**Delta robot tray loading cell**

**Who needs it and why**
- Contract makers of small ceramic, electronic and optical parts. Operators lay these parts into trays by hand, which is slow and chips edges.
- They need a wheeled cell in which a three-arm delta robot picks loose parts and fills trays, and which changes the trays itself. Crews roll it between lines several times a month.

**What it must do**
- Find and pick parts lying at random in a field of 70 x 90 mm. Parts are 3 to 9 mm across, up to 0.3 g.
- Place one part every 2 s, repeating within 0.2 mm either way.
- Arms rated for 0.3 kg, for other grippers later.
- At least 75 parts a tray. Five empty trays waiting and five full ones stored without an operator.
- Stop if a tray is missing or badly seated.

**Fits and limits**
- Rolls through an 800 mm doorway; at most 1.25 m long and 1.8 m high; at most 170 kg.
- Carries the customer's feeder, footprint up to 140 x 210 mm.
- 220 V single phase, 600 W, by a detachable IEC 60320 cord. Shop air at 0.4 to 0.6 MPa.
- Indoors, in a clean, dry workshop, two shifts a day.

**Safety**
- An emergency stop must take the power off the arms even if the software hangs.
- No arm or tray stack may drop when power or air fails.
- The customer's line provides guarding.

**Business**
- 120 cells a year. Trays leave with the parts, so several thousand of them are needed each year.
- Mid-priced: cost matters, but less than uptime.
- We are a small machine builder working in metal. Tooling for the cell's own parts doesn't pay at this volume, and our deburring tumbler takes pieces up to 300 mm.

# The design

**What the brief asks of the machine**

The longest move runs from the far corner of the pick field to the far pocket, about 317 mm. I allow 0.4 s for each crossing and 0.2 s for each of four short vertical moves: 1.6 s a part. The crossing then needs 4 x 0.317 / 0.4² = 7.9 m/s².

**Decisions**

1. **Two stacks in line, one shuttle.** The arms could carry a tray of about 0.15 kg, but the nearer stack is 400 mm from the robot's centre and they reach about 160 mm. In a single stack emptied from below, full trays would return under the remaining empties. Two bays side by side would take 2 x 220 mm of a 600 mm table and a second axis. In line, one belt-driven shuttle serves both over 593.5 mm.

2. **A tray of 140 x 190 x 26 mm.** It has 8 x 11 = 88 pockets, 11 mm square, so a round 9 mm part has 1 mm to spare each side. The shuttle's four pegs leave the tray 0.3 mm of play on each side. Seven trays take 7 x 26 = 182 mm of a bay's 184 mm.

3. **Arms of 125 mm, rods of 226 mm.** At the worst pocket, 161 mm out and 212 mm below the shoulders, one arm stands 75° down (limit 78°) and another's rods lean 40° (limit 47°). Arms of 100 mm with rods of 200 mm would have to stand 96° down, past vertical.

4. **Strain wave reducers at the shoulders.** With a load of 0.3 kg, platform and rods bring the moving mass to about 0.63 kg (estimate). That is 0.63 x (9.8 + 7.9) = 11 N, or 1.4 N m if one arm takes it all. Doubled for slanting rods it is 2.8 N m, against 5.4 N m rated.
   - The 100 W servo gives 0.32 N m. Direct drive fails; at 50:1 the reducer's rating sets the limit.
   - In the longest crossing one arm turns about 91° in 0.4 s. If the arm itself accelerates evenly, it peaks near 460°/s, above the 360°/s of the servo's rated 3000 rpm but below the 600°/s of its 5000 rpm maximum. On a straight path it would reach about 600°/s, with nothing to spare.
   - A planetary head with 5 arc minutes of backlash would let the elbow wander 125 x 0.00145 = 0.18 mm, nearly half of the 0.4 mm band allowed for placing.

5. **Closed ball joints.** Springs across each pair of rods are simpler, but a knock can unseat the balls. Here two acetal rings close on each 10 mm ball under a 20 N wave spring. A radial load F pushes the sprung ring out with about F/2 x 1.25/4.84 = 0.13F, so the joint stays shut to about 150 N. The reducer's 18 N m peak puts 18 / 0.125 / 2 = 72 N on each rod that stands square to its arm, and up to about 100 N where the rods lean most. Fully worn rings leave 13 N of preload, which gives way at 13 / 0.13 = 100 N. That is no margin: a stiffer wave spring or a lower torque limit in the drives is needed before release.

6. **A sprung nozzle.** The stem gives 3 mm against a light spring, so a small height error presses on the part with less than 3 N. It has 0.03 mm of play in a 49 mm bronze bore, which lets the tip stray 0.043 mm. The 1.6 mm tip bore at 0.085 MPa holds 2.0 x 0.085 = 0.17 N; a 0.3 g part weighs 0.003 N.

7. **Taking one tray from a stack.** Guided air cylinders lift from below, since air is there for the nozzle anyway. At 0.4 MPa a 20 mm piston gives 126 N; seven full trays weigh just under 11 N.
   - The supply lift pauses at 40 mm. The next tray's windows then span 132 to 143 mm above the table, and the 3 mm blades enter at 136 to 139 mm.
   - Springs close the blades, so a stack that rests on them stays up without air.
   - In the output bay each full tray rises past four pawls that fall back under it.
   - Holding valves shut the lifts' ports when air or power is lost; without them a raised stack would sink. Seven full trays, ram and pad weigh 16 N, which 0.05 of the 0.4 MPa shut in under the 20 mm piston carries. This air is let out by hand before work on a lift.

8. **Electronics above the arms.** The servo drives and computer sit in the head, so motor leads stay short and only the vacuum tube flexes with the arms. Eight lines run down one upright to the power supply, safety relay and valves in the cabinet. A tilted camera in the head finds the parts.

9. **Stopping by wire.** The stop button opens a two-channel relay, and so does the line's guard. This removes the drives' torque and mains, closes the servo brakes, cuts the shuttle's power and dumps the air, but for what holds the lifts. Two sensors look at opposite corners of the working tray; placing needs both.

10. **A narrow wheeled cabinet.** Aluminium profile of 30 x 60 mm carries a 1000 x 600 x 15 mm table. Four braked castors carry 80 kg each, so three still hold 240 kg.

**How the pieces are made**

- *Frame:* sawn profile with bought gussets, without welding fixtures.
- *Walls, head plate, table, deck:* cut from ground plate. Dowels paired with diamond pins locate the main joints and tolerate small hole-spacing errors.
- *Motor and lift brackets, stack guides:* milled aluminium 6061. Arms, platform and rod ends are 7075.
- *Covers:* laser-cut and bent. Flat blanks within 300 mm can be tumbled; larger ones are brushed.
- *Rods:* sawn tube, bonded to their ends in one jig, so the jig sets the length and not the saw.
- *Trays:* moulded antistatic ABS with 2 mm walls. Only they are needed in numbers that pay for a mould.
- *Bought:* servos, reducers, rails, cylinders, camera, drives, valves, castors.

**Assembly and service**

1. Build the frame, floor units and table.
2. Build the magazine on its far wall: track, bay ends, near wall, covers. Screw it to the table and hang the lifts from below.
3. Fit the shelf, uprights and head plate.
4. Build the shoulders on the bench, join them to the delta base and hang it under the head plate.
5. Add the first rod, the platform, then the other five rods.
6. Fit the camera and electronics, then the hood. Its leads part behind a screwed service cover.
7. Earth and screw on the cabinet's panels, pin the arms level, zero the encoders and calibrate.

Seat rings, rods and nozzle tips can be changed singly. The tube hangs in loops between ties on rod and arm.

**Check against the brief**

| Target | Verdict |
|---|---|
| 800 mm doorway | Met: 631 mm with castors swung out |
| 1.25 m long, 1.8 m high | Met: about 1.11 m with an arm level and castors swung out, and 1.54 m |
| 170 kg | Met: 150 kg |
| Pick field 70 x 90 mm | Met for reach on the near half of the shelf: at the far corner an arm stands 74° down and rods lean 42°; sight to be tested |
| Parts of 3 to 9 mm, 0.3 g | Met by suction, and by pocket size for round parts. A 9 mm square lying askew is up to 12.7 mm wide, and the nozzle can't turn it: the buyer must be asked for the shapes, and such parts need a turning nozzle or wider pockets |
| 2 s a part | 1.6 s of motion, and 0.11 s as the share of a tray change (1187 mm of shuttle travel at 300 mm/s and 300 mm of lift at 50 mm/s, over 88 parts), leave 0.29 s; vision and gripping to be tested |
| 0.2 mm repeatability | Missed against the tray, whose 0.3 mm of play either way is already too much: a light spring on the shuttle must press each tray against the same pegs, yet let an empty one sink home, and its force has to be found by trial; the arms' and the shuttle's shares are to be tested |
| 0.3 kg arm rating | Met on torque, by estimate; needs a larger cup |
| 75 parts a tray | Met: 88 |
| Five empty trays waiting | Met: seven |
| Five full trays stored | Met: six. The full sensor, 273 mm above the table, trips on the sixth, which spans 258 to 284 mm; at 221 mm it would trip on the fourth. The seventh place stays free, as each new tray raises the stack by 13 mm |
| Feeder 140 x 210 mm | Met on footprint: 164 x 240 mm free. Its height is still to be had from the buyer, as the nozzle crosses only 40 mm above the shelf |
| 220 V, 600 W, IEC cord | Met for steady running: 300 W of servo output and 151 W at 24 V leave 149 W for losses, and in the longest crossing an arm puts out at most 2.8 N m x 10.5 rad/s = 29 W of its 100 W |
| Air at 0.4 to 0.6 MPa | Regulated to 0.4 MPa, with ample lift force (126 N for 16 N); suction at the lowest supply pressure to be tested |
| Tray missing or badly seated | Met by the two sensors: they look 1.5 mm above the seat, and a tray on a 4 mm peg is lifted about 3 mm at one of them |
| Stop despite a software fault | Met by the wiring; stopping distance to be tested |
| Nothing drops | Met: brakes hold the arms, blades and pawls carry a resting stack, and holding valves keep up one that is raised on its lift |
| Two shifts a day | Wear of ball joints and belt to be tested |
| Mid-priced | Not costed; made and bought pieces must be priced for 120 cells a year |

**Trade-offs I accept**

- The third motor hides the shelf's far front corner from the camera, and the links hide a little more, so parts should be fed to the near half.
- The arms have only 3° left at the worst pocket.
- The ball joints have no boots, so they need clean air and fresh grease.
- The shelf overhangs the table by 76 mm and can be knocked while rolling. This one stays open: a bumper in front of shelf and elbows must be added.
- The cell is open and mustn't run without the line's guard. Two contacts on that guard therefore plug into a socket in the rear panel, in series with the stop button's two channels, so that the safety relay stays open without them; each line's guard then needs such a switch. The model below still lacks the tray spring named in the table, the bumper, and the stiffer wave spring or lower torque limit for the ball joints, and it can't be released until these are in.

design.py (build123d, millimetres) builds the pieces and their assembly, and ends with product, the parts list, where each made piece names the folder of its shop programs. Its other words: bodies: what moves as one, the first standing still; joins: how the copies of a body hold; joints: a tree, each at 0 in the pose drawn; stops: copies that meet at the end of a range; loops: pins that close a linkage; couples: gears, screws, belts and cables; followers: pushed along until they touch; springs: their two ends; cables: drawn only; order: each copy with the way it comes from, and how far; show: about six seconds of the product at work; yearly: how many are made in a year; spec: the ratings, loads, sizes and flows of such a product; drives: what moves each axis; tools: tool points with their payload; unit: two parts of one bought reducer or screw. Part 1 of 5:

FILE: design.py
"""Tray loading cell: a three-arm delta robot under its controller, over a tray shuttle with two stack bays, on a wheeled cabinet."""
from math import acos, atan2, ceil, cos, degrees, hypot, radians, sin, sqrt, tan

from build123d import *


# ---------------------------------------------------------------- sizes

SIDES = (-1, 1)
EAST, WEST, NORTH, SOUTH, UP, DOWN = (1, 0, 0), (-1, 0, 0), (0, 1, 0), (0, -1, 0), (0, 0, 1), (0, 0, -1)
PITCH = {2: 0.4, 2.5: 0.45, 3: 0.5, 4: 0.7, 5: 0.8, 6: 1.0, 8: 1.25, 12: 1.75}
CLEAR = {2: 2.4, 2.5: 2.9, 3: 3.4, 4: 4.5, 5: 5.5, 6: 6.6, 8: 9.0, 12: 13.5}
COUNTERBORE = {2: (4.5, 2.5), 3: (6.0, 3.5), 4: (8.0, 4.5), 5: (9.5, 5.5), 6: (11.0, 7.0), 8: (14.0, 8.5)}  # across, deep
SINK = {m: deep for m, (across, deep) in COUNTERBORE.items()}
CLINCH = {3: (4.2, 6.3, 1.5), 4: (5.4, 7.9, 2)}  # self-clinching nuts: hole, across, high
DOWEL, DOWEL_L = 5, 16
DIAMOND_LAND, DIAMOND_PLAY = 0.8, 0.03  # a diamond pin's head bears on two lands, and lets its hole lie 0.05 nearer or further
DIAMOND_PRESS = 0.02  # its shank is s6, in a hole reamed H7
LEAD_IN = 0.5

# Cabinet, from the floor
TABLE_L, TABLE_W, TABLE_T = 1000, 600, 15
CELL_PITCH, SLOT_W, SLOT_LIP, CORE_D = 30, 8, 2.2, 6.8  # 30 x 60 profile with 8 mm slots
CASTER_H, WHEEL_D, WHEEL_W, TRAIL, SWIVELLED = 105, 75, 24, 35, 28
CASTER_PLATE, CASTER_PLATE_T, CASTER_STEM = 115, 10, 25
POST_L, POST_THREAD = 700, 22
FRAME_Z = CASTER_H + CASTER_PLATE_T
TOP = FRAME_Z + POST_L + TABLE_T
POST_X, POST_Y = TABLE_L / 2 - CELL_PITCH, TABLE_W / 2 - CELL_PITCH / 2
END_RAIL_X = TABLE_L / 2 - CELL_PITCH / 2
LONG_RAIL, SHORT_RAIL = TABLE_L - 4 * CELL_PITCH, TABLE_W - 2 * CELL_PITCH
RAIL_Z = (FRAME_Z + CELL_PITCH, FRAME_Z + POST_L - CELL_PITCH)
BEARER_XS, TABLE_SCREW_X = (-85, 150), 150
OPENING_H = POST_L - 4 * CELL_PITCH
SHEET, PANEL_GAP, PANEL_SCREW = 1.5, 1, 13
INLET_HOLES, INLET_Z, INLET_D = (80, 140), 226, 12
GUARD_Y, GUARD_SOCKET = -140, 16  # the line's guard is plugged in here, level with the inlets
GUSSET, GUSSET_W, GUSSET_T, GUSSET_HOLE = 35, 25, 4, 24
FLOOR_T, FLOOR_SCREW = 5, (410, 210)
FOOT_T, FOOT_L = 3, 10  # screw feet of the bought boxes
FLOOR_UNITS = {  # x, y, length, width, height
    "Power supply": (-250, 60, 215, 115, 30), "Feed terminals": (-250, -110, 36, 18, 40), "Stepper driver": (230, 110, 100, 75, 34),
    "Valve manifold": (260, -20, 100, 60, 55), "Filter regulator": (400, 110, 40, 40, 150)}
DIN_AT, DIN_L, DIN_W, DIN_H = (30, -110), 320, 35, 7.5  # EN 60715 top-hat rail
DIN_UNITS = {"Breaker": ((-120,), 36, 85, 70), "Contactor": ((-70, -20), 45, 58, 57), "Safety relay": ((22,), 22.5, 99, 112),
             "Terminal block": ((90,), 112, 60, 45)}  # x, width, length, height
PANEL_STUD_Z, FRAME_EARTH_X = 230, -60

# Uprights and shelf, from the middle of the table's top
HEAD_L, HEAD_W, HEAD_H, HEAD_T = 350, 286, 222, 15
UPRIGHT_T, UPRIGHT_REAR, FOOT, COLUMN, RISER_H, UPRIGHT_TOP = 15, -141, 240, 80, 60, 462
UPRIGHT_Y = HEAD_W / 2 - UPRIGHT_T / 2
TOE_H, KNEE, ANKLE, BRACE, BRACE_FOOT = 23, 108, -284, -287, 351
UPRIGHT_SLOTS, UPRIGHT_SLOT_W = [((-214, 439), (-160.5, 368)), ((-214, 393), (-160.5, 322)), ((-181.5, 253), (-181.5, 164))], 11
SLOT_CHAMFER = 1
UPRIGHT_SCREWS, UPRIGHT_DOWELS = (-360, -305, -245, -185), (-332, -275)
SHELF_X, SHELF_W, SHELF_Z, SHELF_T = (-576, -412), 250, 110, 8
LEG_X, LEG_W, LEG_T, LEG_SCREWS, FENCE_H = -443, 48, 10, 12, 8
LEG_Y = SHELF_W / 2 - LEG_T / 2
SHELF_GRID = [(x, y) for x in range(-554, -430, 40) for y in range(-90, 91, 45)]
HARNESS_AT, HARNESS_GAP, HARNESS_SLOT, HARNESS_CLAMP_Z = (UPRIGHT_REAR - COLUMN / 2, 119), 0.5, (44, 14), (145, 290)
HARNESS = {"supply": 7, "drives": 7, "mains": 7, "air": 4, "safety": 5, "outputs": 5, "inputs": 6, "bus": 5}  # its cables' diameters, side by side
HARNESS_W = sum(d + HARNESS_GAP for d in HARNESS.values())
DUCT_W, DUCT_DEEP, DUCT_Z, DUCT_SCREW_X, DUCT_SCREW_Z = 56, 17, (130, UPRIGHT_TOP - 2.5), 35, (160, 416)  # the harness cover
MAGAZINE_HOLE, TABLE_EARTH_AT, FLOOR_EARTH_AT = (405, -80), (60, -80), (-120, -190)

# Magazine and track, from the middle of the table's top
INSIDE, WALL_T, WALL_H, SILL = 200, 10, 315, 127
TRACK_FRONT, MAGAZINE_FRONT, MAGAZINE_REAR = -410, -141, 450
WALL_Y = INSIDE / 2 + WALL_T
BAYS, BAY_HALF = (-17.5, 272.5), 111  # output, supply
BAY_OPENINGS = ((-85, 56), (202, 344))
CROSS_X = [bay + side * BAY_HALF for bay in BAYS for side in SIDES]
CROSS_T, CROSS_Z, CROSS_SCREWS, CROSS_DOWELS = 10, (155, 312), (167, 234, 301), (179, 289)
DECK_Z, DECK_T, DECK_REAR = 57, 10, 425
DECK_TOP, DECK_MID = DECK_Z + DECK_T, DECK_Z + DECK_T / 2
DECK_SCREWS, DECK_PINS = (-380, -260, -128, 87.5, 167.5, 376, 411), (-320, 157.5, 393.5)
END_T, END_H, END_SCREWS, END_DOWEL = 12, 121, (30, 72, 110), 98
END_X, DECK_FRONT = TRACK_FRONT + END_T / 2, TRACK_FRONT + END_T
WALL_FEET = (-350, -230, -115, 365, 430)
STRIP_X, STRIP_W, STRIP_T, STRIP_SCREWS = 171, 9, 8, (159, 209, 259, 309)
COVERS = {  # x from, to, z from, to, screws
    "Upper wire cover": (100, 155, 148, 309, [(x, z) for x in (112, 144.5) for z in (152.5, 304.5)]),
    "Middle wire cover": (110, 147.5, 45, 148, [(x, z) for x in (114.5, 143) for z in (52, 142)]),
    "Lower wire cover": (-96, 351, 0, 45, [(-90.5, 24), (8.5, 41), (248.5, 41), (346.5, 24)])}
CHANNEL_X, CHANNEL_Z, CHANNEL_W, CHANNEL_DEEP, CHANNEL_PORT = 128.5, 22, 16, 6, 175
SIDE_GUIDES, SIDE_GUIDE, SIDE_GUIDE_Z, SIDE_GUIDE_PITCH = (-351.5, -282.5), (33, 4.5, 12), 112.5, 15
TRACK_WINDOW, SENSOR_X, SENSOR_SCREW_Z, SENSOR_PITCH = (-326.5, 79.5, 77, 13), -308, 96.5, 25
BARREL, BARREL_L, BARREL_PITCH, BARREL_NUT = 5, 22, 0.5, (7, 2.5)  # M5 barrel sensors and their nuts: flats, high
HOME_Z, HOME_GAP, HOME_TRIM, SENSOR_SHEET = 82, 1.5, 5, 2
EMPTY_SENSOR, EMPTY_PITCH, SENSOR_BLOCK = (373, 125), (10.5, 17), (22, 28, 14)
SPARE_HOLES, FULL_SENSOR_Z = [(408, 286), (408, 226), (418, 159), (418, 129)], 273  # the sensor trips on the sixth tray, and is read while the lift is down
REAR_T, REAR_X, REAR_TOP, REAR_FRONT, REAR_R, REAR_FLANGE, REAR_W = 2, 448, 313, 390, 8, 15, INSIDE - 0.5
REAR_SCREWS = [(398, 305), (423, 305), (440, 289), (440, 134)]
STOP_Z, REAR_BUTTON_Y, BIG_BUTTON, REAR_WINDOW = 283.5, 57, 22, (230.5, 75, 51)
COUNTER_X, COUNTER_T, COUNTER_SCREWS, COUNTER_PITCH = 428, 8, (203, 258), 86
LID_T, LID_SCREW_Y = 3, 80

# Tray handling
TRAY_L, TRAY_W, TRAY_H, TRAY_R, TRAY_WALL, TRAY_DRAFT = 140, 190, 26, 8, 2, 1
LUG_H, LUG_T, LUG_Y, LUG_TOP, LUGS = 10, 2.4, 91.5, 6, ((-50, 1), (-13, -1), (13, 1), (50, -1))  # each lug's middle, and the side of its 30 degree flank
LUG_FLANKS, LUG_DRAFT = [x + way * (LUG_TOP / 2 + LUG_H * tan(radians(30))) for x, way in LUGS], 2
LUG_LEAD = (1.1, 3)  # the lugs find a tray 1.75 aside; guides and nest together leave it 1.3 at most
SKIRT, RECESS_H, TRAY_RIBS, TRAY_RIB_T, TRAY_RIB_R = (TRAY_L / 2 - TRAY_WALL, TRAY_W / 2 - TRAY_WALL), 11, (28, 21), 1.2, 0.6
SHUT_OFF = 3  # the lean of the faces on which the mould shuts in the windows
NOTCH_Y, NOTCH_W, CATCH_DEEP, GUIDE_Y, GUIDE_T = 25, 16, 6, 60, 8
GROOVE_W, GROOVE_DEEP, GROOVE_FLARE = 10, 3.5, 4  # at the tray's foot; the groove flares upward, so that a tilted tray can't wedge
POCKETS, POCKET_PITCH, POCKET, POCKET_DEEP, POCKET_R = (8, 11), 14, 11, 4, 1
STACK_Z = 128
CATCH_Z, TRAY_END = STACK_Z + RECESS_H, BAY_HALF - TRAY_L / 2
GUIDE_SCREWS, GUIDE_DOWELS, GUIDE_FOOT, GUIDE_NOSE, GUIDE_RAMP, GUIDE_LAND = (170, 290), (185, 275), 120, TRAY_END + GROOVE_DEEP - 0.5, (6, 12), 1
PAWL_X, PAWL_R, PAWL_NOSE, PAWL_W, PAWL_PIN, PAWL_PIN_L, PAWL_SWING = 29, 4, 18, 12, 3, 24, 60
PAWL_RELIEF, PAWL_FOOT = 0.5, 5  # the hub runs clear of the floor; foot and tail reach it so far from the pin
PAWL_Z, PAWL_BLOCK_W, PAWL_GAP, PAWL_SCREW = CATCH_Z - PAWL_R, 76, 26, (8, 164)
SEPARATOR_STROKE, SEPARATOR_H, SEPARATOR_SCREW, SEPARATOR_PLATE, BLADE_T, BLADE_SCREW = 10, 17, 14, (25, 33), 3, 12
SHOULDER_SCREW, SHOULDER_HEAD, SHOULDER_THREAD = (4, 5), (7, 3), (3, 4)  # across and long
LEDGE_Z, BLADE_FLOAT, RAM_GAP, BLADE_PLAY = CATCH_Z - BLADE_T, 0.5, 1, 0.3
BLADE_X, WING_Y, KEEPER_AT, KEEPER_Z = (11, 24.5, 35), (22, 36), (18, 29), CATCH_Z + BLADE_FLOAT - SHOULDER_SCREW[1]
REST_X, REST_Z, REST_GAP, LEDGE_W = (-8, 12, TRAY_END - 2), 128, 38, 6
RAIL_Y, RAIL_FROM, RAIL_L, RAIL_PITCH, CARRIAGE_H, CARRIAGE_HOLES, CARRIAGE_THREAD = 78, -385, 720, 25, 13, 20, 3.5  # MGN12H rails
RAIL_W, RAIL_SEAT, RAIL_FLOAT = 12, 1, 0.5
RAIL_FOOT = DECK_TOP - RAIL_SEAT
SHUTTLE_Z, SHUTTLE_T, SHUTTLE_L, SHUTTLE_W, NEST_H = RAIL_FOOT + CARRIAGE_H, 7, 144, 188, 4
NEST_CHAMFER, NEST_PLAY, CARRIAGE_SINK, SPACER_T, BUFFER_L, BUFFER_Z = 1.5, 0.3, 4, 3, 5, 82
WORK_X = DECK_FRONT + BUFFER_L + SHUTTLE_L / 2
TRAVEL = BAYS[1] - WORK_X
SEATED_AT, SEATED_Z = (-280, -72), SHUTTLE_Z + SHUTTLE_T + 1.5  # x on the far wall and y on the track end; the beams pass under a tray that stands on a peg
STOP_X, STOP_T = BAYS[1] + SHUTTLE_L / 2 + BUFFER_L, 12
BELT_Y, BELT_W, BELT_T, PULLEY_D, PULLEY_W, PULLEY_TEETH, BELT_PITCH = 51.5, 15, 2, 24.3, 19, 16, 5  # HTD 5M
IDLER_X, DRIVE_X, CLAMP_X, CLAMP_SCREW = -372, 403, 48, (17, 13)
CLAMP_GROOVES, CLAMP_GROOVE, CLAMP_CHANNEL = 8, (3.2, 18.2, 2.2), BELT_W + 1  # each groove: wide, long, deep
GROOVE_XS = [CLAMP_X + (k - (CLAMP_GROOVES - 1) / 2) * BELT_PITCH for k in range(CLAMP_GROOVES)]
BELT_TOP = DECK_MID + PULLEY_D / 2
MOUNT_Y, MOUNT_T, IDLER_T = BELT_Y - PULLEY_W / 2 - 1, 8, 14
IDLER_SCREWS, IDLER_TAKE_UP, MOUNT_SCREWS = (-336, -318), 3, (352, 368)
NEMA, NEMA_PILOT, NEMA_HOLES = 42, 22, 31  # NEMA 17
LIFT_STROKE, LIFT_TOP, LIFT_BODY, LIFT_PLATE, PAD = 75, 56, (83, 36, 112), (81, 30, 10), (80, 64, 5)
PAD_Z, LIFT_BRACKET_T, LIFT_FOOT = 72, 20, LIFT_TOP - LIFT_BODY[2]
LIFT_STAGE, STAGE_BODY = 40, (40, 36, 62)  # the supply lift's middle position, 35 lower than the top
PAD_REACH = SHUTTLE_Z + SHUTTLE_T + RECESS_H - PAD_Z - PAD[2]  # the lift's rise until it meets a tray on the shuttle
STACK_REACH = CATCH_Z - PAD_Z - PAD[2]  # and until it meets a stack

# Head, from the middle of the head plate's top
HEAD_X, HEAD_Z = UPRIGHT_REAR - HEAD_L / 2, TOP + UPRIGHT_TOP + HEAD_T
BROW, BEND_R, SIDE_FLANGE = (20, 34), 1.5, 30
HOOD_OUTLINE = [(-HEAD_L / 2, 0), (-HEAD_L / 2, HEAD_H - BROW[1]), (BROW[0] - HEAD_L / 2, HEAD_H), (HEAD_L / 2, HEAD_H), (HEAD_L / 2, 0)]
FLANGE_END, COVER_SCREWS = 98, [(x, side * 121) for x in (-70, 10, 88) for side in SIDES]
BUTTON_X, BUTTON_Z, BUTTON = -141, (124, 79, 34), 16
GAUGE_AT, GAUGE = (-97, 173.5), 31
VENT_X, VENTS, VENT_PITCH, VENT_W, VENT_RUN, VENT_Z, VENT_GAP = -72.5, 17, 10, 3, 28.5, 86, 25
FAN_AT, FAN, FAN_HOLES = (37, 85), 60, 50
HATCH, HATCH_LAP, HATCH_EARTH_AT = (-132, 152, 24, 192), 14, (115, 150)  # the service window: x from, to, z from, to
AERIAL_AT, EARTH_AT, CLIP_X, CLIP_YS, CLIP_REACH = (135, -28), (-82, 81), -100, (-77, -33), 9
PORT_Z, PORT_PANEL, PORT_WINDOW, PORT_SCREWS = 67, (220, 72), (206, 47), [(y, z) for y in (-90, 0, 90) for z in (-28, 28)]
PORTS = {"USB socket": ((-95, -79), 7, 15), "Video socket": ((-62,), 8, 17), "Network socket": ((-44,), 14, 16)}  # y, wide, high
PORT_EARS, MAINS_Y, MAINS_CUT, MAINS_EARS, FUSE_DRAWER, AIR_PORT = 14, 46, (20, 28), 20, 11, (82, -8)  # IEC 60320 C14 inlet
FILTER_L = 50  # the inlet's filter can
LENS_AT, CAMERA_TILT, CAMERA, CAMERA_L, LENS_D, LENS_L = (-138, -108, -12), 15, 29, 20, 14, 17  # S-mount M12
LIGHT_D, LIGHT_H, CAMERA_WINDOW = 28, 8, (LENS_AT[0] - 18, LENS_AT[0] + 24, LENS_AT[1] - 21, LENS_AT[1] + 22)
CAMERA_SHEET, CAMERA_FOOT, CAMERA_SCREW = 2, 26, 10
CHASSIS_X, CHASSIS_W, CHASSIS_T, SPACER_H = (-46, 153), 220, 2, 12
CHASSIS_TOP = SPACER_H + CHASSIS_T
CHASSIS_SCREWS = [(-40, -103), (-40, 103), (144, -100), (144, 30)]
DRIVE_XS, DRIVE_Y, DRIVE_BOX = (-15, 37, 89), -30, (130, 40, 140)  # 12 apart
COMPUTER_AT, COMPUTER_BOX, EJECTOR_AT, EJECTOR_BOX = (-115, -15), (120, 42, 120), (130, -40), (50, 16, 36)
STRIPS, STRIPS_X, STRIP_BOX = {"Supply terminals": 100, "Mains terminals": 79}, 124, FLOOR_UNITS["Feed terminals"][2:]
BOARD_AT, BOARD, BOARD_HOLES, BOARD_POST = (32, 80), (124, 56, 1.6), (116, 48), 8
BOARD_PLUGS = {"power": (54, 8), "outputs": (38, 22), "inputs": (-1.5, -22), "bus": (-56, 6), "yellow": (-44, 22), "green": (-32, 22), "red": (-20, 22),
               "vacuum": (-44, -22), "ejector": (19, 22), "fan": (30, -22), "light": (42, -22)}
HARNESS_D, CABLE_D, DRAIN_HOLE = 26, 16, (164, -3)
LUG_L, LUG_SHEET = 16, 0.8
PLATE_EARTH_AT, CHASSIS_EARTH_AT, PANEL_EARTH_Y = (160, 95), (122, 12), -15

# Delta robot. A shoulder's own x points out along its arm, and its y along the shaft toward the motor.
DELTA_X, SHOULDER_Z, AZIMUTHS = -417, 1213, (270, 30, 150)
SHOULDER_R, UPPER_ARM, FOREARM, PLATFORM_R, PAIR = 45, 125, 226, 31, 56
ARM_UP, ARM_DOWN = 33, 78
PLATFORM_AT, PLATFORM_Z = Vector(-435, 12, 1020), (-10, 5)
BRACKET, BRACKET_CORNER, BRACKET_Y, BRACKET_SCREW, BRACKET_DOWEL = 80, 12, (-4, 13), 20, 6
BRACKET_MID = sum(BRACKET_Y) / 2
GEAR_D, GEAR_PILOT, GEAR_CIRCLE, GEAR_FLANGE, GEAR_RECESS, GEAR_L, RATIO = 73, 56, 65, 7, 38, 34, 50  # housed strain wave unit, size 14
OUTPUT_D, OUTPUT_Y, OUTPUT_CIRCLE, OUTPUT_BORE = 31, BRACKET_Y[1] + GEAR_FLANGE - GEAR_L, 23, 11
ADAPTER_D, ADAPTER_T, FLANGE_PILOT, GEAR_SINK = 75, 5, 1.4, 2
SEAL_CORD, SEAL_DEEP, HUB_SEAL, GEAR_SEAL, MOTOR_SEAL_SEAT = 1.5, 1.2, 12, 50, 33.8  # O-rings squeezed by a fifth
MASTER_R, PIN_D = 34, 3  # a pin through arm and bracket holds the arm level while its encoder is zeroed
ADAPTER_Y = BRACKET_Y[1] + GEAR_FLANGE
MOTOR_Y = ADAPTER_Y + ADAPTER_T
SERVO, SERVO_L, SERVO_PILOT, SERVO_CIRCLE, SERVO_EAR, SHAFT, SHAFT_L, ENCODER_Y = 40, 91, 30, 46, 5.5, 8, 25, 90  # 40 mm servo flange
SHAFT_END, WAVE_FLOOR = MOTOR_Y - SHAFT_L, 2
CABLE_Y, TUBE_HOLE = 46, (15, 26)
HUB_R, HUB_Y, ARM_ROOT, ARM_TIP, LOBE_W, ARM_STEP, ARM_SLOPE = 24, (OUTPUT_Y - 10, OUTPUT_Y + 1.5), 24, 14, 20, 52, (40, 108)
ARM_POCKETS, ARM_WEB = ((75, 22, 12), (99, 18, 10)), -6  # middle, length, height
BASE_T, BASE_BOSS, BASE_REACH, BASE_SPIGOT, BASE_SCREW_R = 10, 70, 80, 30, 24
BASE_Z, BASE_TOP = BRACKET / 2, TOP + UPRIGHT_TOP - SHOULDER_Z
BALL, BALL_FLAT, BALL_SWING, NECK, COLLAR, STUD_THREAD = 10, 4.3, 47, 3, 8, 8
STUD_L, STUD_CONE, STUD_RELIEF, NECK_FILLET, SOCKET = (PAIR - LOBE_W) / 2, (8, 14), 1.2, 0.6, 2.5
SEAT_D, SEAT_Z, SEAT_LIP, EYE, EYE_Z, EYE_FLAT = 12, (0.5, 2), 11.2, 20, (-2.6, 3.5), 10.5
CAP_D, CAP_T, CAP_CIRCLE, CAP_BORE = 19.4, 1.5, 15.5, 9
PRELOAD_D, PRELOAD_FREE, PRELOAD_FITTED = (9.4, 11.5), 4.3, EYE_Z[1] - SEAT_Z[1]  # wave spring for a 12 bore
SHANK_D, SHANK_L, SPIGOT_D, SPIGOT_L, ROD_D, ROD_WALL = 7.5, 18, 3.8, 12, 6, 1
ROD_GAP = 0.5  # the tube stops short of the wrist end's shoulder, so that the bonding jig sets the rod's length; glue fills the gap
ROD_L = FOREARM - 2 * SHANK_L - ROD_GAP
SLEEVE_TOP, SLEEVE_FOOT, SLEEVE_D, SLEEVE_RIM, SLEEVE_PILOT, SLEEVE_NECK = 37, -26, 13, 14.8, 15, 9.5
SLEEVE_FLANGE, SLEEVE_CIRCLE, PRONG_L, PRONG_PLAY = (31, 3), 25, 6, 0.3
STEM_D, STEM_PLAY, STEM_HEAD, STEM_FLATS, BUFFER_TRAVEL, SPRING_ROOM, SPRING_SEAT = 7, 0.03, 12, 10, 3, 9.6, -12
STEM_FOOT, TIP_COLLAR, TIP_Z, NEEDLE, ELBOW_Z, ELBOW_TURN = -38, 4, -58, 2.4, 51.5, 215
STEM_BORE, STEM_THREAD = 4.2, 7
TIP_THREAD, TIP_RELIEF, TIP_COLLAR_D, TIP_FLATS, TIP_BORE, TIP_LAND = 5.5, (3.8, 1.5), 10, 8, 1.6, 2.1
SPRING_OD, SPRING_WIRE, SPRING_FREE = 9, 0.6, 22
SPRING_FITTED = SPRING_SEAT - SLEEVE_FOOT + BUFFER_TRAVEL


# ---------------------------------------------------------------- places

def spots(points, way):
    """Places on a face, each with its z pointing out of the face."""
    return [Location(Plane(point, z_dir=way)) for point in points]


def deeper(places, depth):
    return [place * Pos(0, 0, -depth) for place in places]


def plumb(places):
    """The same places on an upright face, each with its x pointing up."""
    return [Location(Plane(place.position, x_dir=UP, z_dir=heading(place, UP))) for place in places]


def on(frames, places):
    return [frame * place for frame in frames for place in places]


def spot(frame, *point):
    return (frame * Pos(*point)).position


def heading(frame, way):
    return spot(frame, *way) - frame.position


def circle_y(across, y, angles):
    """Points on a bolt circle round a shoulder's shaft."""
    return [(across / 2 * cos(radians(a)), y, across / 2 * sin(radians(a))) for a in angles]


def wall_spots(points, side):
    return spots([(x, side * WALL_Y, z) for x, z in points], (0, side, 0))


def edge_spots(points):
    """Places on both edges of a piece that stands between the walls."""
    return [place for side in SIDES for place in deeper(wall_spots(points, side), WALL_T)]


def both_walls(points):
    return [place for side in SIDES for place in wall_spots(points, side)]


def foot_spots(length):
    return spots([(side * (length + FOOT_L) / 2, 0, FOOT_T) for side in SIDES], UP)


def arm_angle(shoulder, platform):
    """Degrees below level at which an upper arm stands when the platform is at that point."""
    wrist = spot(shoulder.inverse(), *platform) + Vector(PLATFORM_R, 0, 0)
    return degrees(atan2(-wrist.Z, wrist.X) - acos((wrist.length ** 2 + UPPER_ARM ** 2 - FOREARM ** 2) / (2 * UPPER_ARM * hypot(wrist.X, wrist.Z))))


def rod_frame(elbow, wrist):
    along, out = (wrist.position - elbow.position).normalized(), heading(elbow, UP)
    return Location(Plane(elbow.position, x_dir=along, z_dir=out - along * out.dot(along)))


def gusset_frame(corner, leg, other, out):
    return Location(Plane(corner, x_dir=leg if Vector(leg).cross(Vector(other)).dot(Vector(out)) > 0 else other, z_dir=out))


CELL, HEAD, DELTA, PLATFORM = Pos(0, 0, TOP), Pos(HEAD_X, 0, HEAD_Z), Pos(DELTA_X, 0, SHOULDER_Z), Pos(PLATFORM_AT)
FLOOR, SHUTTLE = Pos(0, 0, FRAME_Z + FLOOR_T), CELL * Pos(WORK_X, 0, 0)
CORNERS = [(sx, sy) for sx in SIDES for sy in SIDES]
CASTER_XY = (TABLE_L / 2 - CASTER_PLATE / 2, TABLE_W / 2 - CASTER_PLATE / 2)
CASTER_PLATES = [Location(Plane((sx * CASTER_XY[0], sy * CASTER_XY[1], CASTER_H + CASTER_PLATE_T / 2), x_dir=(sx, 0, 0), z_dir=(0, 0, sx * sy))) for sx, sy in CORNERS]
CASTERS = [Pos(sx * CASTER_XY[0], sy * CASTER_XY[1], 0) * Rot(0, 0, SWIVELLED) for sx, sy in CORNERS]
LONG_RAILS = [Location(Plane((-LONG_RAIL / 2, side * POST_Y, z), x_dir=UP, z_dir=EAST)) for z in RAIL_Z for side in SIDES]
SHORT_RAILS = [Location(Plane((x, -SHORT_RAIL / 2, z), x_dir=UP, z_dir=NORTH))
               for x, z in [(side * END_RAIL_X, z) for z in RAIL_Z for side in SIDES] + [(x, RAIL_Z[1]) for x in BEARER_XS]]
MID_Z = sum(RAIL_Z) / 2
GUSSETS = [frame for sz in SIDES for sx, sy in CORNERS for frame in (
    gusset_frame((sx * LONG_RAIL / 2, sy * POST_Y, MID_Z + sz * OPENING_H / 2), (-sx, 0, 0), (0, 0, -sz), (0, sy, 0)),
    gusset_frame((sx * END_RAIL_X, sy * SHORT_RAIL / 2, MID_Z + sz * OPENING_H / 2), (0, -sy, 0), (0, 0, -sz), (sx, 0, 0)))]
BEARER_GUSSETS = [gusset_frame((BEARER_XS[sx > 0] - sx * CELL_PITCH / 2, sy * SHORT_RAIL / 2, RAIL_Z[1] - CELL_PITCH / 2), (-sx, 0, 0), (0, -sy, 0), UP) for sx, sy in CORNERS]
GUSSET_SPOTS = [Location(Plane((GUSSET_HOLE, GUSSET_T, 0), x_dir=EAST, z_dir=NORTH)), Location(Plane((GUSSET_T, GUSSET_HOLE, 0), x_dir=NORTH, z_dir=EAST))]
LONG_PANELS = [Location(Plane((0, side * (POST_Y + GUSSET_W / 2), MID_Z), x_dir=(-side, 0, 0), z_dir=(0, side, 0))) for side in SIDES]
END_PANELS = [Location(Plane((side * (END_RAIL_X + GUSSET_W / 2), 0, MID_Z), x_dir=(0, side, 0), z_dir=(side, 0, 0))) for side in SIDES]
INLET_SPOTS = spots([(y, INLET_Z - MID_Z, SHEET) for y in INLET_HOLES], UP)
GUARD_SPOT = Pos(GUARD_Y, INLET_Z - MID_Z, SHEET)
GUARD = END_PANELS[1] * GUARD_SPOT
PANEL_STUD = Pos(0, PANEL_STUD_Z - MID_Z, 0) * Rot(180, 0, 0)
FRAME_EARTH = Location(Plane((FRAME_EARTH_X, CELL_PITCH / 2 - POST_Y, RAIL_Z[0] + CELL_PITCH / 2), x_dir=EAST, z_dir=NORTH))
POST_CORES = [(sx * (POST_X + side * CELL_PITCH / 2), sy * POST_Y) for sx, sy in CORNERS for side in SIDES]
TABLE_POST_SPOTS = spots([(x, y, 0) for x, y in POST_CORES], UP)
TABLE_RAIL_SPOTS = ([Pos(sx * TABLE_SCREW_X, sy * POST_Y, 0) for sx, sy in CORNERS] + [Pos(side * END_RAIL_X, 0, 0) * Rot(0, 0, 90) for side in SIDES])
FLOOR_SPOTS = spots([(sx * FLOOR_SCREW[0], sy * FLOOR_SCREW[1], 0) for sx, sy in CORNERS], UP)
FLOOR_UNIT_SPOTS = [Pos(x, y, 0) * place for x, y, length, *_ in FLOOR_UNITS.values() for place in foot_spots(length)]
CASTER_SPOTS = spots([(sx * CASTER_XY[0], sy * CASTER_XY[1], 0) for sx, sy in CORNERS], UP)
FLOOR_EARTH, TABLE_EARTH = Pos(*FLOOR_EARTH_AT, 0), Pos(*TABLE_EARTH_AT, -TABLE_T) * Rot(0, 180, 0)
HARNESS_SLOTS = [Pos(HARNESS_AT[0], side * HARNESS_AT[1], 0) for side in SIDES]
TABLE_HOLES = spots([(*MAGAZINE_HOLE, 0), (CHANNEL_X - 20, MAGAZINE_HOLE[1], 0)], UP)
DIN_SPOTS = spots([(side * (DIN_L / 2 - 8), 0, 1) for side in SIDES], UP)

UPRIGHTS = [Pos(0, side * UPRIGHT_Y, 0) for side in SIDES]
RISER_SPOTS = spots([(x, 0, -TABLE_T) for x in UPRIGHT_SCREWS], DOWN)
CROWN_SPOTS = spots([(x, 0, UPRIGHT_TOP + HEAD_T) for x in UPRIGHT_SCREWS], UP)
DUCT_SPOTS = spots([(HARNESS_AT[0] + side * DUCT_SCREW_X, UPRIGHT_T / 2 + SHEET, z) for side in SIDES for z in DUCT_SCREW_Z], NORTH)
LEGS = [Pos(LEG_X, side * LEG_Y, 0) for side in SIDES]
LEG_FOOT_SPOTS = spots([(side * LEG_SCREWS, 0, -TABLE_T) for side in SIDES], DOWN)
LEG_TOP_SPOTS = spots([(side * LEG_SCREWS, 0, SHELF_Z) for side in SIDES], UP)
FENCE_SPOTS = spots([(x, LEG_Y, SHELF_Z + FENCE_H) for x in (SHELF_X[0] + 15, SHELF_X[1] - 62)], UP)
WALL_FOOT_SPOTS = {side: spots([(x, side * (WALL_Y - WALL_T / 2), -TABLE_T) for x in WALL_FEET], DOWN) for side in SIDES}
FRAME_SCREWS = ([(x, z) for x in CROSS_X for z in CROSS_SCREWS] + [(x, DECK_MID) for x in DECK_SCREWS]
                + [(END_X, z) for z in END_SCREWS] + [(COUNTER_X, z) for z in COUNTER_SCREWS])
FRAME_DOWELS = [(x, CROSS_DOWELS[0]) for x in CROSS_X] + [(END_X, END_DOWEL)] + [(x, DECK_Z - DOWEL / 2) for x in DECK_PINS]
FRAME_DIAMONDS = [(x, CROSS_DOWELS[1]) for x in CROSS_X]
STRIP_POINTS = [(STRIP_X, z) for z in STRIP_SCREWS]
COVER_POINTS = [point for *_, points in COVERS.values() for point in points]
SIDE_GUIDE_POINTS = [(x + side * SIDE_GUIDE_PITCH / 2, SIDE_GUIDE_Z) for x in SIDE_GUIDES for side in SIDES]
SENSOR_PLATE_POINTS = [(SENSOR_X + side * SENSOR_PITCH / 2, SENSOR_SCREW_Z) for side in SIDES]
SENSOR_PLATE_SPOTS = deeper(wall_spots(SENSOR_PLATE_POINTS, 1), -SENSOR_SHEET)
SENSOR_SEATS = spots([(SENSOR_X, WALL_Y, HOME_Z), (SEATED_AT[0], INSIDE / 2, SEATED_Z)], SOUTH) + spots([(DECK_FRONT, SEATED_AT[1], SEATED_Z)], EAST)  # z along each one's sight
EMPTY_BLOCK = Location(Plane((EMPTY_SENSOR[0], -INSIDE / 2, EMPTY_SENSOR[1]), x_dir=WEST, z_dir=NORTH))
BLOCK_HOLES, EMPTY_HOLES = ([(side * way * EMPTY_PITCH[0] / 2, side * EMPTY_PITCH[1] / 2) for side in SIDES] for way in SIDES)
BLOCK_SPOTS, EMPTY_SPOTS = (spots([(x, y, SENSOR_BLOCK[2]) for x, y in holes], UP) for holes in (BLOCK_HOLES, EMPTY_HOLES))
EMPTY_POINTS = [(EMPTY_SENSOR[0] + sx * EMPTY_PITCH[0] / 2, EMPTY_SENSOR[1] + sz * EMPTY_PITCH[1] / 2) for sx, sz in CORNERS]
LID_SPOTS = spots([(x, side * LID_SCREW_Y, CROSS_Z[1] + LID_T) for x in CROSS_X[1:3] for side in SIDES], UP)
COUNTER_SPOTS = spots([(COUNTER_X + COUNTER_T / 2 + 3, side * COUNTER_PITCH / 2, REAR_WINDOW[0]) for side in SIDES], EAST)
REAR_BUTTONS = spots([(REAR_X, y, STOP_Z) for y in (-REAR_BUTTON_Y, 0, REAR_BUTTON_Y)], EAST)
REAR_SPOTS = deeper(edge_spots(REAR_SCREWS), (INSIDE - REAR_W) / 2)

LIFTS = [Pos(bay, 0, 0) for bay in BAYS]
BAY_ENDS = [CELL * lift * Rot(0, 0, turn) * Pos(-BAY_HALF, 0, 0) for lift in LIFTS for turn in (0, 180)]  # x points at the tray
GUIDES = [Pos(0, side * GUIDE_Y, 0) for side in SIDES]
GUIDE_SPOTS, GUIDE_DOWEL_SPOTS = (spots([(-CROSS_T / 2, 0, z) for z in heights], WEST) for heights in (GUIDE_SCREWS, GUIDE_DOWELS))
PAWLS = on(BAY_ENDS[:2], [Pos(PAWL_X, side * NOTCH_Y, PAWL_Z) for side in SIDES])
PAWL_PIN_SPOTS = [spots([(PAWL_X, side * PAWL_BLOCK_W / 2, PAWL_Z)], (0, side, 0))[0] for side in SIDES]
PAWL_BLOCK_SPOTS = spots([(-CROSS_T / 2, side * PAWL_SCREW[0], PAWL_SCREW[1]) for side in SIDES], WEST)
SEPARATOR_SPOTS = spots([(0, side * SEPARATOR_SCREW, CROSS_Z[0] - SEPARATOR_H) for side in SIDES], DOWN)
REST_SPOTS = spots([(0, side * SEPARATOR_SCREW, REST_Z) for side in SIDES], DOWN)
RAM_SPOTS = spots([(sum(SEPARATOR_PLATE) / 2, side * BLADE_SCREW, CATCH_Z + RAM_GAP) for side in SIDES], DOWN)
KEEPER_SPOTS = spots([(KEEPER_AT[0], side * KEEPER_AT[1], KEEPER_Z) for side in SIDES], UP)
RAILS = [Pos(RAIL_FROM, side * RAIL_Y, RAIL_FOOT) for side in SIDES]
RAIL_SPOTS = spots([(10 + k * RAIL_PITCH, 0, 8) for k in range(RAIL_L // RAIL_PITCH + 1)], UP)
RAIL_SCREWS = [RAIL_SPOTS[k] for k in (0, 4, 8, 12, 16, 20, 24, 28)]
CARRIAGES = [Pos(0, side * RAIL_Y, RAIL_FOOT) for side in SIDES]
CARRIAGE_SPOTS = spots([(sx * CARRIAGE_HOLES / 2, sy * CARRIAGE_HOLES / 2, CARRIAGE_H + SHUTTLE_T) for sx, sy in CORNERS], UP)
CLAMP_SPOTS = spots([(CLAMP_X + sx * CLAMP_SCREW[0], BELT_Y + sy * CLAMP_SCREW[1], SHUTTLE_Z + SHUTTLE_T) for sx, sy in CORNERS], UP)
STOP_SPOTS = spots([(STOP_X + STOP_T / 2, side * 12, BUFFER_Z + 8) for side in SIDES], UP)
BUFFERS = [*spots([(DECK_FRONT, 0, BUFFER_Z)], EAST), *spots([(STOP_X, 0, BUFFER_Z)], WEST)]
IDLER, DRIVE = (Location(Plane((x, MOUNT_Y, DECK_MID), x_dir=EAST, z_dir=NORTH)) for x in (IDLER_X, DRIVE_X))  # z along the shaft
IDLER_SPOTS = spots([(x, MOUNT_Y - IDLER_T / 2, DECK_TOP) for x in IDLER_SCREWS], UP)
MOUNT_SPOTS = spots([(x, MOUNT_Y - MOUNT_T / 2, DECK_TOP) for x in MOUNT_SCREWS], UP)
NEMA_SPOTS = spots([(sx * NEMA_HOLES / 2, sy * NEMA_HOLES / 2, 0) for sx, sy in CORNERS], UP)
LIFT_SIDE_SPOTS = spots([(side * 14, LIFT_BODY[1] / 2 + LIFT_BRACKET_T, z) for side in SIDES for z in (-24, -48)], NORTH)
LIFT_FOOT_SPOTS = spots([(side * 27, LIFT_BODY[1] / 2 + LIFT_BRACKET_T / 2 + 1, LIFT_FOOT) for side in SIDES], DOWN)
PAD_SPOTS = spots([(sx * 20, sy * 9, PAD_Z + PAD[2]) for sx, sy in CORNERS], UP)

CELL_IN_HEAD, DELTA_IN_HEAD = HEAD.inverse() * CELL, HEAD.inverse() * DELTA
COVER_SPOTS = spots([(x, y, -HEAD_T) for x, y in COVER_SCREWS], DOWN)
BUTTONS = spots([(BUTTON_X, -HEAD_W / 2, z) for z in BUTTON_Z], SOUTH)
GAUGE_PLACE = Location(Plane((GAUGE_AT[0], -HEAD_W / 2, GAUGE_AT[1]), x_dir=EAST, z_dir=SOUTH))
HATCH_PLACE = Location(Plane((0, HEAD_W / 2, 0), x_dir=WEST, z_dir=NORTH))  # its x runs against the head's
HATCH_SPOTS = spots([(-x, z, SHEET) for x in (HATCH[0] - HATCH_LAP / 2, sum(HATCH[:2]) / 2, HATCH[1] + HATCH_LAP / 2) for z in (HATCH[2] - HATCH_LAP / 2, HATCH[3] + HATCH_LAP / 2)], UP)
HATCH_EARTH, FAN_PLACE = Pos(-HATCH_EARTH_AT[0], HATCH_EARTH_AT[1], 0) * Rot(180, 0, 90), Pos(-FAN_AT[0], FAN_AT[1], SHEET)
CLIP_SPOTS = spots([(CLIP_X, y, HEAD_H) for y in CLIP_YS], UP)
HEAD_SLOT = Pos(HARNESS_AT[0] - HEAD_X, -HARNESS_AT[1], 0)
FAN_SPOTS = spots([(sx * FAN_HOLES / 2, sy * FAN_HOLES / 2, 0) for sx, sy in CORNERS], UP)
PANEL = Location(Plane((HEAD_L / 2, 0, PORT_Z), x_dir=NORTH, z_dir=EAST))
PANEL_SPOTS = spots([(y, z, SHEET) for y, z in PORT_SCREWS], UP)
PANEL_EARTH = Pos(PANEL_EARTH_Y, 0, 0) * Rot(180, 0, 0)
PORT_SPOTS = spots([(y, side * PORT_EARS, SHEET) for ys, *_ in PORTS.values() for y in ys for side in SIDES], UP)
MAINS_SPOTS = spots([(0, side * MAINS_EARS, 3) for side in SIDES], UP)
MAINS = Pos(MAINS_Y, 0, SHEET)
CAMERA_PLACE = Pos(LENS_AT) * Rot(CAMERA_TILT, 0, 0)  # it looks along its own -z at the shelf, between the first arm and the third motor
CAMERA_SPOTS = spots([(CAMERA / 2 + CAMERA_SHEET, side * CAMERA_SCREW, LENS_L + CAMERA_L / 2) for side in SIDES], EAST)
CAMERA_FOOT_SPOTS = spots([(LENS_AT[0] + CAMERA / 2 + CAMERA_FOOT - 7, LENS_AT[1] + side * 8, -HEAD_T - CAMERA_SHEET) for side in SIDES], DOWN)
LIGHT_SCREW = spots([(0, LENS_D / 2 + 4, LIGHT_H / 2)], NORTH)
PLATE_EARTH, CHASSIS_EARTH = Pos(*PLATE_EARTH_AT, 0) * Rot(0, 0, -90), Pos(*CHASSIS_EARTH_AT, CHASSIS_TOP) * Rot(0, 0, 90)
CHASSIS_SPOTS = spots([(x, y, CHASSIS_TOP) for x, y in CHASSIS_SCREWS], UP)
SERVO_DRIVES = [Pos(x, DRIVE_Y, CHASSIS_TOP) * Rot(0, 0, 90) for x in DRIVE_XS]
COMPUTER, EJECTOR = Pos(*COMPUTER_AT, 0) * Rot(0, 0, 90), Pos(*EJECTOR_AT, CHASSIS_TOP) * Rot(0, 0, 90)
COMPUTER_SPOTS = on([COMPUTER], foot_spots(COMPUTER_BOX[0]))
STRIP_PLACES = [Pos(STRIPS_X, y, CHASSIS_TOP) for y in STRIPS.values()]
CHASSIS_UNIT_SPOTS = on(SERVO_DRIVES, foot_spots(DRIVE_BOX[0])) + on(STRIP_PLACES, foot_spots(STRIP_BOX[0])) + on([EJECTOR], foot_spots(EJECTOR_BOX[0]))
CHASSIS_NUT_SPOTS = deeper(CHASSIS_UNIT_SPOTS, FOOT_T) + [CHASSIS_EARTH]
BOARD_PLACE = Pos(*BOARD_AT, SPACER_H + BOARD_POST)
BOARD_SPOTS = spots([(sx * BOARD_HOLES[0] / 2, sy * BOARD_HOLES[1] / 2, BOARD[2]) for sx, sy in CORNERS], UP)

PINWHEEL = [Rot(0, 0, azimuth) * Pos(SHOULDER_R, 0, 0) for azimuth in AZIMUTHS]
SHOULDERS = on([DELTA], PINWHEEL)
ARM_ANGLES = [arm_angle(shoulder, PLATFORM_AT) for shoulder in SHOULDERS]
ARMS = [shoulder * Rot(0, angle, 0) for shoulder, angle in zip(SHOULDERS, ARM_ANGLES)]
LOBES = [Rot(0, 0, azimuth) for azimuth in AZIMUTHS]
ELBOWS = on(ARMS, [spots([(UPPER_ARM, side * PAIR / 2, 0)], (0, side, 0))[0] for side in SIDES])
WRISTS = on(on([PLATFORM], LOBES), [spots([(PLATFORM_R, side * PAIR / 2, 0)], (0, side, 0))[0] for side in SIDES])
RODS = [rod_frame(elbow, wrist) for elbow, wrist in zip(ELBOWS, WRISTS)]
EYES = on(RODS, [Pos(), Pos(FOREARM, 0, 0) * Rot(0, 0, 180)])
GEAR_SPOTS = spots(circle_y(GEAR_CIRCLE, MOTOR_Y, [22.5 + 45 * k for k in range(8)]), NORTH)
GEAR_DOWEL = spots(circle_y(GEAR_CIRCLE, BRACKET_Y[0], [270]), SOUTH)  # it clocks the reducer
SERVO_SPOTS = spots(circle_y(SERVO_CIRCLE, MOTOR_Y + SERVO_EAR, (45, 225)), NORTH)
HUB_SPOTS = spots(circle_y(OUTPUT_CIRCLE, HUB_Y[0], range(0, 360, 60)), SOUTH)
BRACKET_SPOTS = spots([(side * BRACKET_SCREW, BRACKET_MID, BASE_Z + BASE_T) for side in SIDES], UP)
BRACKET_DOWELS = spots([(side * BRACKET_DOWEL, BRACKET_MID, BASE_Z) for side in SIDES], UP)
BASE_SPOTS = on([lobe * Rot(0, 0, 68) for lobe in LOBES], spots([(BASE_SCREW_R, 0, BASE_TOP + HEAD_T)], UP))
BASE_DOWEL = spots([(BASE_SCREW_R, 0, BASE_TOP)], UP)
WAVE_SCREW, WAVE_END = spots([(0, SHAFT_END + 4, 7.5)], UP), spots([(0, SHAFT_END - WAVE_FLOOR, 0)], SOUTH)
CAP_SPOTS = on([Rot(0, 0, angle) for angle in (60, 180, 300)], spots([(CAP_CIRCLE / 2, 0, EYE_Z[1] + CAP_T)], UP))
SLEEVE_SPOTS = on([lobe * Rot(0, 0, 60) for lobe in LOBES], spots([(SLEEVE_CIRCLE / 2, 0, PLATFORM_Z[1] + SLEEVE_FLANGE[1])], UP))


# ---------------------------------------------------------------- features

HANGING, STANDING = (Align.CENTER, Align.CENTER, Align.MAX), (Align.CENTER, Align.CENTER, Align.MIN)


def block(x0, x1, y0, y1, z0, z1, mode=Mode.ADD):
    with Locations(((x0 + x1) / 2, (y0 + y1) / 2, (z0 + z1) / 2)):
        Box(abs(x1 - x0), abs(y1 - y0), abs(z1 - z0), mode=mode)


def outline(corners, plane=Plane.XY):
    """A sketch through corners (u, v) or (u, v, radius)."""
    with BuildSketch(plane) as sketch:
        Polygon(*[corner[:2] for corner in corners], align=None)
        for u, v, radius in (corner for corner in corners if len(corner) == 3):
            fillet(sketch.vertices().sort_by_distance((u, v, 0))[0], radius)
    return sketch.sketch


def rounded(u0, u1, v0, v1, radius):
    return [(u0, v0, radius), (u1, v0, radius), (u1, v1, radius), (u0, v1, radius)]


def prism_z(corners, z0, z1, mode=Mode.ADD):
    extrude(outline(corners, Plane.XY.offset(z0)), amount=z1 - z0, dir=UP, mode=mode)


def prism_y(corners, y0, y1, mode=Mode.ADD):
    extrude(outline(corners, Plane.XZ.offset(-y0)), amount=y1 - y0, dir=NORTH, mode=mode)


def prism_x(corners, x0, x1, mode=Mode.ADD):
    extrude(outline(corners, Plane.YZ.offset(x0)), amount=x1 - x0, dir=EAST, mode=mode)

def turned(corners, axis=Axis.Z, mode=Mode.ADD):
    """Revolves corners (radius, distance along the axis)."""
    plane = Plane.XZ if axis == Axis.Z else Plane.XY
    revolve(outline(corners, plane), axis, mode=mode)


def slots(plane, ends, width):
    with BuildSketch(plane) as sketch:
        for (u0, v0), (u1, v1) in ends:
            with Locations(((u0 + u1) / 2, (v0 + v1) / 2)):
                SlotCenterToCenter(hypot(u1 - u0, v1 - v0), width, rotation=degrees(atan2(v1 - v0, u1 - u0)))
    return sketch.sketch


def bore(places, d, depth):
    with Locations(*places):
        Cylinder(d / 2, depth, align=HANGING, mode=Mode.SUBTRACT)


def boss(places, d, height):
    with Locations(*places):
        Cylinder(d / 2, height, align=STANDING)


def tapped(places, m, engaged):
    """A blind thread for a screw that goes in so far, with the tap drill's hole beyond it."""
    thread = ceil(engaged + 1.5 * PITCH[m])
    bore(places, m, thread)
    bore(places, round((m - PITCH[m]) * 20) / 20, thread + ceil(2 * PITCH[m]))


def counterbored(places, m, depth, sink=None):
    bore(places, CLEAR[m], depth)
    bore(places, COUNTERBORE[m][0], sink or SINK[m])


def countersunk(places, m, depth):
    bore(places, CLEAR[m], depth)
    with Locations(*places):
        Cone(CLEAR[m] / 2, 1.12 * m, 1.12 * m - CLEAR[m] / 2, align=HANGING, mode=Mode.SUBTRACT)


def lead_in(places, d):
    with Locations(*places):
        Cone(d / 2, d / 2 + LEAD_IN, LEAD_IN, align=HANGING, mode=Mode.SUBTRACT)


def hexagon(flats, z0, z1, mode=Mode.ADD):
    prism_z([(flats / sqrt(3) * cos(radians(a)), flats / sqrt(3) * sin(radians(a))) for a in range(0, 360, 60)], z0, z1, mode)


ORIGIN = [Pos()]


# ---------------------------------------------------------------- cabinet

def profile_section():
    """Outline and middle void of the 30 x 60 profile, as corner lists."""
    half, flank = CELL_PITCH / 2, [(SLOT_W / 2, 0), (SLOT_W / 2, SLOT_LIP), (8, SLOT_LIP), (8, 5.5), (4.5, 9)]
    slot = [(-a, deep) for a, deep in flank] + flank[::-1]
    side = ([(-CELL_PITCH, -half, 2)] + [(x + a, deep - half) for x in (-half, half) for a, deep in slot]
            + [(CELL_PITCH, -half, 2)] + [(CELL_PITCH - deep, a) for a, deep in slot])
    void = [(5, -13), (5, -8.5), (9, -4.5), (9, 4.5), (5, 8.5), (5, 13)]
    return [half_turn + [(-c[0], -c[1], *c[2:]) for c in half_turn] for half_turn in (side, void)]


def profile(length):
    rim, void = profile_section()
    prism_z(rim, 0, length)
    prism_z(void, 0, length, Mode.SUBTRACT)
    bore(spots([(side * CELL_PITCH / 2, 0, length) for side in SIDES], UP), CORE_D, length)


def make_post():
    with BuildPart() as post:
        profile(POST_L)
        for z, way in ((0, DOWN), (POST_L, UP)):
            bore(spots([(side * CELL_PITCH / 2, 0, z) for side in SIDES], way), 8, POST_THREAD)
    return post.part


def make_long_rail():
    with BuildPart() as rail:
        profile(LONG_RAIL)
    return rail.part


def make_short_rail():
    with BuildPart() as rail:
        profile(SHORT_RAIL)
    return rail.part


def make_caster_plate():
    with BuildPart() as plate:
        half, top = CASTER_PLATE / 2, CASTER_PLATE_T / 2
        prism_z(rounded(-half, half, -half, half, 2), -top, top)
        bore(spots([(0, 0, top)], UP), 12, CASTER_PLATE_T)
        bore(spots([(x - CASTER_XY[0], y - CASTER_XY[1], top) for x, y in POST_CORES[-2:]], UP), CLEAR[8], CASTER_PLATE_T)
        bore(spots([(FLOOR_SCREW[0] - CASTER_XY[0], FLOOR_SCREW[1] - CASTER_XY[1], top)], UP), 6, CASTER_PLATE_T)
    return plate.part


def make_floor():
    with BuildPart() as floor:
        x, y = TABLE_L / 2 - CELL_PITCH - 1, SHORT_RAIL / 2 - 1
        prism_z(rounded(-x, x, -y, y, 5), -FLOOR_T, 0)
        bore(FLOOR_SPOTS, CLEAR[6], FLOOR_T)
        bore(CASTER_SPOTS, CLEAR[12], FLOOR_T)
        bore([FLOOR_EARTH] + deeper(FLOOR_UNIT_SPOTS, FOOT_T) + deeper(on([Pos(*DIN_AT, 0)], DIN_SPOTS), 1), 4, FLOOR_T)
    return floor.part


def make_table():
    with BuildPart() as table:
        prism_z(rounded(-TABLE_L / 2, TABLE_L / 2, -TABLE_W / 2, TABLE_W / 2, 3), -TABLE_T, 0)
        counterbored(TABLE_POST_SPOTS, 8, TABLE_T)
        counterbored(TABLE_RAIL_SPOTS, 6, TABLE_T)
        bore(on(UPRIGHTS, RISER_SPOTS), CLEAR[6], TABLE_T)
        bore(deeper(on(LIFTS, LIFT_FOOT_SPOTS), -LIFT_FOOT - TABLE_T), 6, TABLE_T)
        bore([TABLE_EARTH], 4, TABLE_T)
        bore(on(LEGS, LEG_FOOT_SPOTS) + WALL_FOOT_SPOTS[-1] + WALL_FOOT_SPOTS[1], CLEAR[4], TABLE_T)
        bore(on(UPRIGHTS, spots([(x, 0, 0) for x in UPRIGHT_DOWELS], UP)), DOWEL, DOWEL_L / 2 + 1)
        for bay in BAYS:
            x, y = LIFT_BODY[0] / 2 + 3, LIFT_BODY[1] / 2 + 3
            prism_z(rounded(bay - x, bay + x, -y, y, 6), -TABLE_T, 0, Mode.SUBTRACT)
        with BuildSketch(*HARNESS_SLOTS):
            SlotCenterToCenter(*HARNESS_SLOT)
        extrude(amount=-TABLE_T, mode=Mode.SUBTRACT)
        bore(TABLE_HOLES, HARNESS_D, TABLE_T)
    return table.part


def panel(width):
    x, y = width / 2, OPENING_H / 2
    prism_z(rounded(PANEL_GAP - x, x - PANEL_GAP, PANEL_GAP - y, y - PANEL_GAP, 2), 0, SHEET)
    bore(spots([(sx * (x - PANEL_SCREW), sy * (y - PANEL_SCREW), SHEET) for sx, sy in CORNERS], UP), CLEAR[5], SHEET)
    bore([PANEL_STUD], 4, SHEET)  # for the earth stud, which lies flush under the paint


def make_long_panel():
    with BuildPart() as sheet:
        panel(LONG_RAIL)
    return sheet.part


def make_front_panel():
    with BuildPart() as sheet:
        panel(SHORT_RAIL)
    return sheet.part


def make_rear_panel():
    with BuildPart() as sheet:
        panel(SHORT_RAIL)
        bore(INLET_SPOTS, INLET_D, SHEET)
        bore([GUARD_SPOT], GUARD_SOCKET + 0.2, SHEET)
    return sheet.part


# ---------------------------------------------------------------- uprights and shelf

def make_riser():
    with BuildPart() as riser:
        block(UPRIGHT_REAR - FOOT, UPRIGHT_REAR, -UPRIGHT_T / 2, UPRIGHT_T / 2, 0, RISER_H)
        bore(deeper(RISER_SPOTS, TABLE_T), CLEAR[6], RISER_H)
        for z, way in ((0, DOWN), (RISER_H, UP)):
            bore(spots([(x, 0, z) for x in UPRIGHT_DOWELS], way), DOWEL, DOWEL_L / 2 + 1)
    return riser.part


def make_upright():
    with BuildPart() as upright:
        front, throat, half = UPRIGHT_REAR - FOOT, UPRIGHT_REAR - COLUMN, UPRIGHT_T / 2
        toe, beam = RISER_H + TOE_H, UPRIGHT_TOP - TOE_H - 1
        prism_y([(front, RISER_H), (UPRIGHT_REAR, RISER_H), (UPRIGHT_REAR, UPRIGHT_TOP), (front, UPRIGHT_TOP), (front, beam, 10), (BRACE, beam, 12),
                 (throat, BRACE_FOOT, 15), (throat, KNEE, 15), (ANKLE, toe, 20), (front, toe, 8)], -half, half)
        extrude(slots(Plane.XZ, UPRIGHT_SLOTS, UPRIGHT_SLOT_W), amount=half, both=True, mode=Mode.SUBTRACT)
        chamfer([edge for face in upright.faces().filter_by(Axis.Y) for wire in face.inner_wires() for edge in wire.edges()], SLOT_CHAMFER)
        tapped(deeper(RISER_SPOTS, TABLE_T + RISER_H), 6, 15)
        tapped(deeper(CROWN_SPOTS, HEAD_T), 6, 12)
        tapped(deeper(DUCT_SPOTS, SHEET), 3, 5)
        for z, way in ((RISER_H, DOWN), (UPRIGHT_TOP, UP)):
            bore(spots([(x, 0, z) for x in UPRIGHT_DOWELS], way), DOWEL, DOWEL_L / 2 + 1)
    return upright.part


def make_harness_cover():
    with BuildPart() as cover:  # on the near upright's inner face
        face, top, bend = UPRIGHT_T / 2, UPRIGHT_T / 2 + DUCT_DEEP, BEND_R + SHEET
        half = [(COLUMN / 2, face), (DUCT_W / 2 - SHEET, face, bend), (DUCT_W / 2 - SHEET, top - SHEET, BEND_R)]
        back = [(DUCT_W / 2, top, bend), (DUCT_W / 2, face + SHEET, BEND_R), (COLUMN / 2, face + SHEET)]
        corners = [(side * x, *rest) for side, run in ((1, half), (-1, half[::-1]), (-1, back[::-1]), (1, back)) for x, *rest in run]
        prism_z([(HARNESS_AT[0] + x, *rest) for x, *rest in corners], *DUCT_Z)
        bore(DUCT_SPOTS, CLEAR[3], SHEET)
    return cover.part


def make_shelf():
    with BuildPart() as shelf:
        prism_z(rounded(*SHELF_X, -SHELF_W / 2, SHELF_W / 2, 1), SHELF_Z - SHELF_T, SHELF_Z)
        countersunk(on(LEGS, LEG_TOP_SPOTS), 4, SHELF_T)
        bore(spots([(x, y, SHELF_Z) for x, y in SHELF_GRID], UP), 4, SHELF_T)
        bore(deeper(FENCE_SPOTS, FENCE_H), 3, SHELF_T)
    return shelf.part


def make_shelf_leg():
    with BuildPart() as leg:
        block(-LEG_W / 2, LEG_W / 2, -LEG_T / 2, LEG_T / 2, 0, SHELF_Z - SHELF_T)
        tapped(deeper(LEG_FOOT_SPOTS, TABLE_T), 4, 10)
        tapped(deeper(LEG_TOP_SPOTS, SHELF_T), 4, 8)
    return leg.part


def make_fence():
    with BuildPart() as fence:
        block(*SHELF_X, LEG_Y - LEG_T / 2, LEG_Y + LEG_T / 2, SHELF_Z, SHELF_Z + FENCE_H)
        counterbored(FENCE_SPOTS, 3, FENCE_H)
    return fence.part
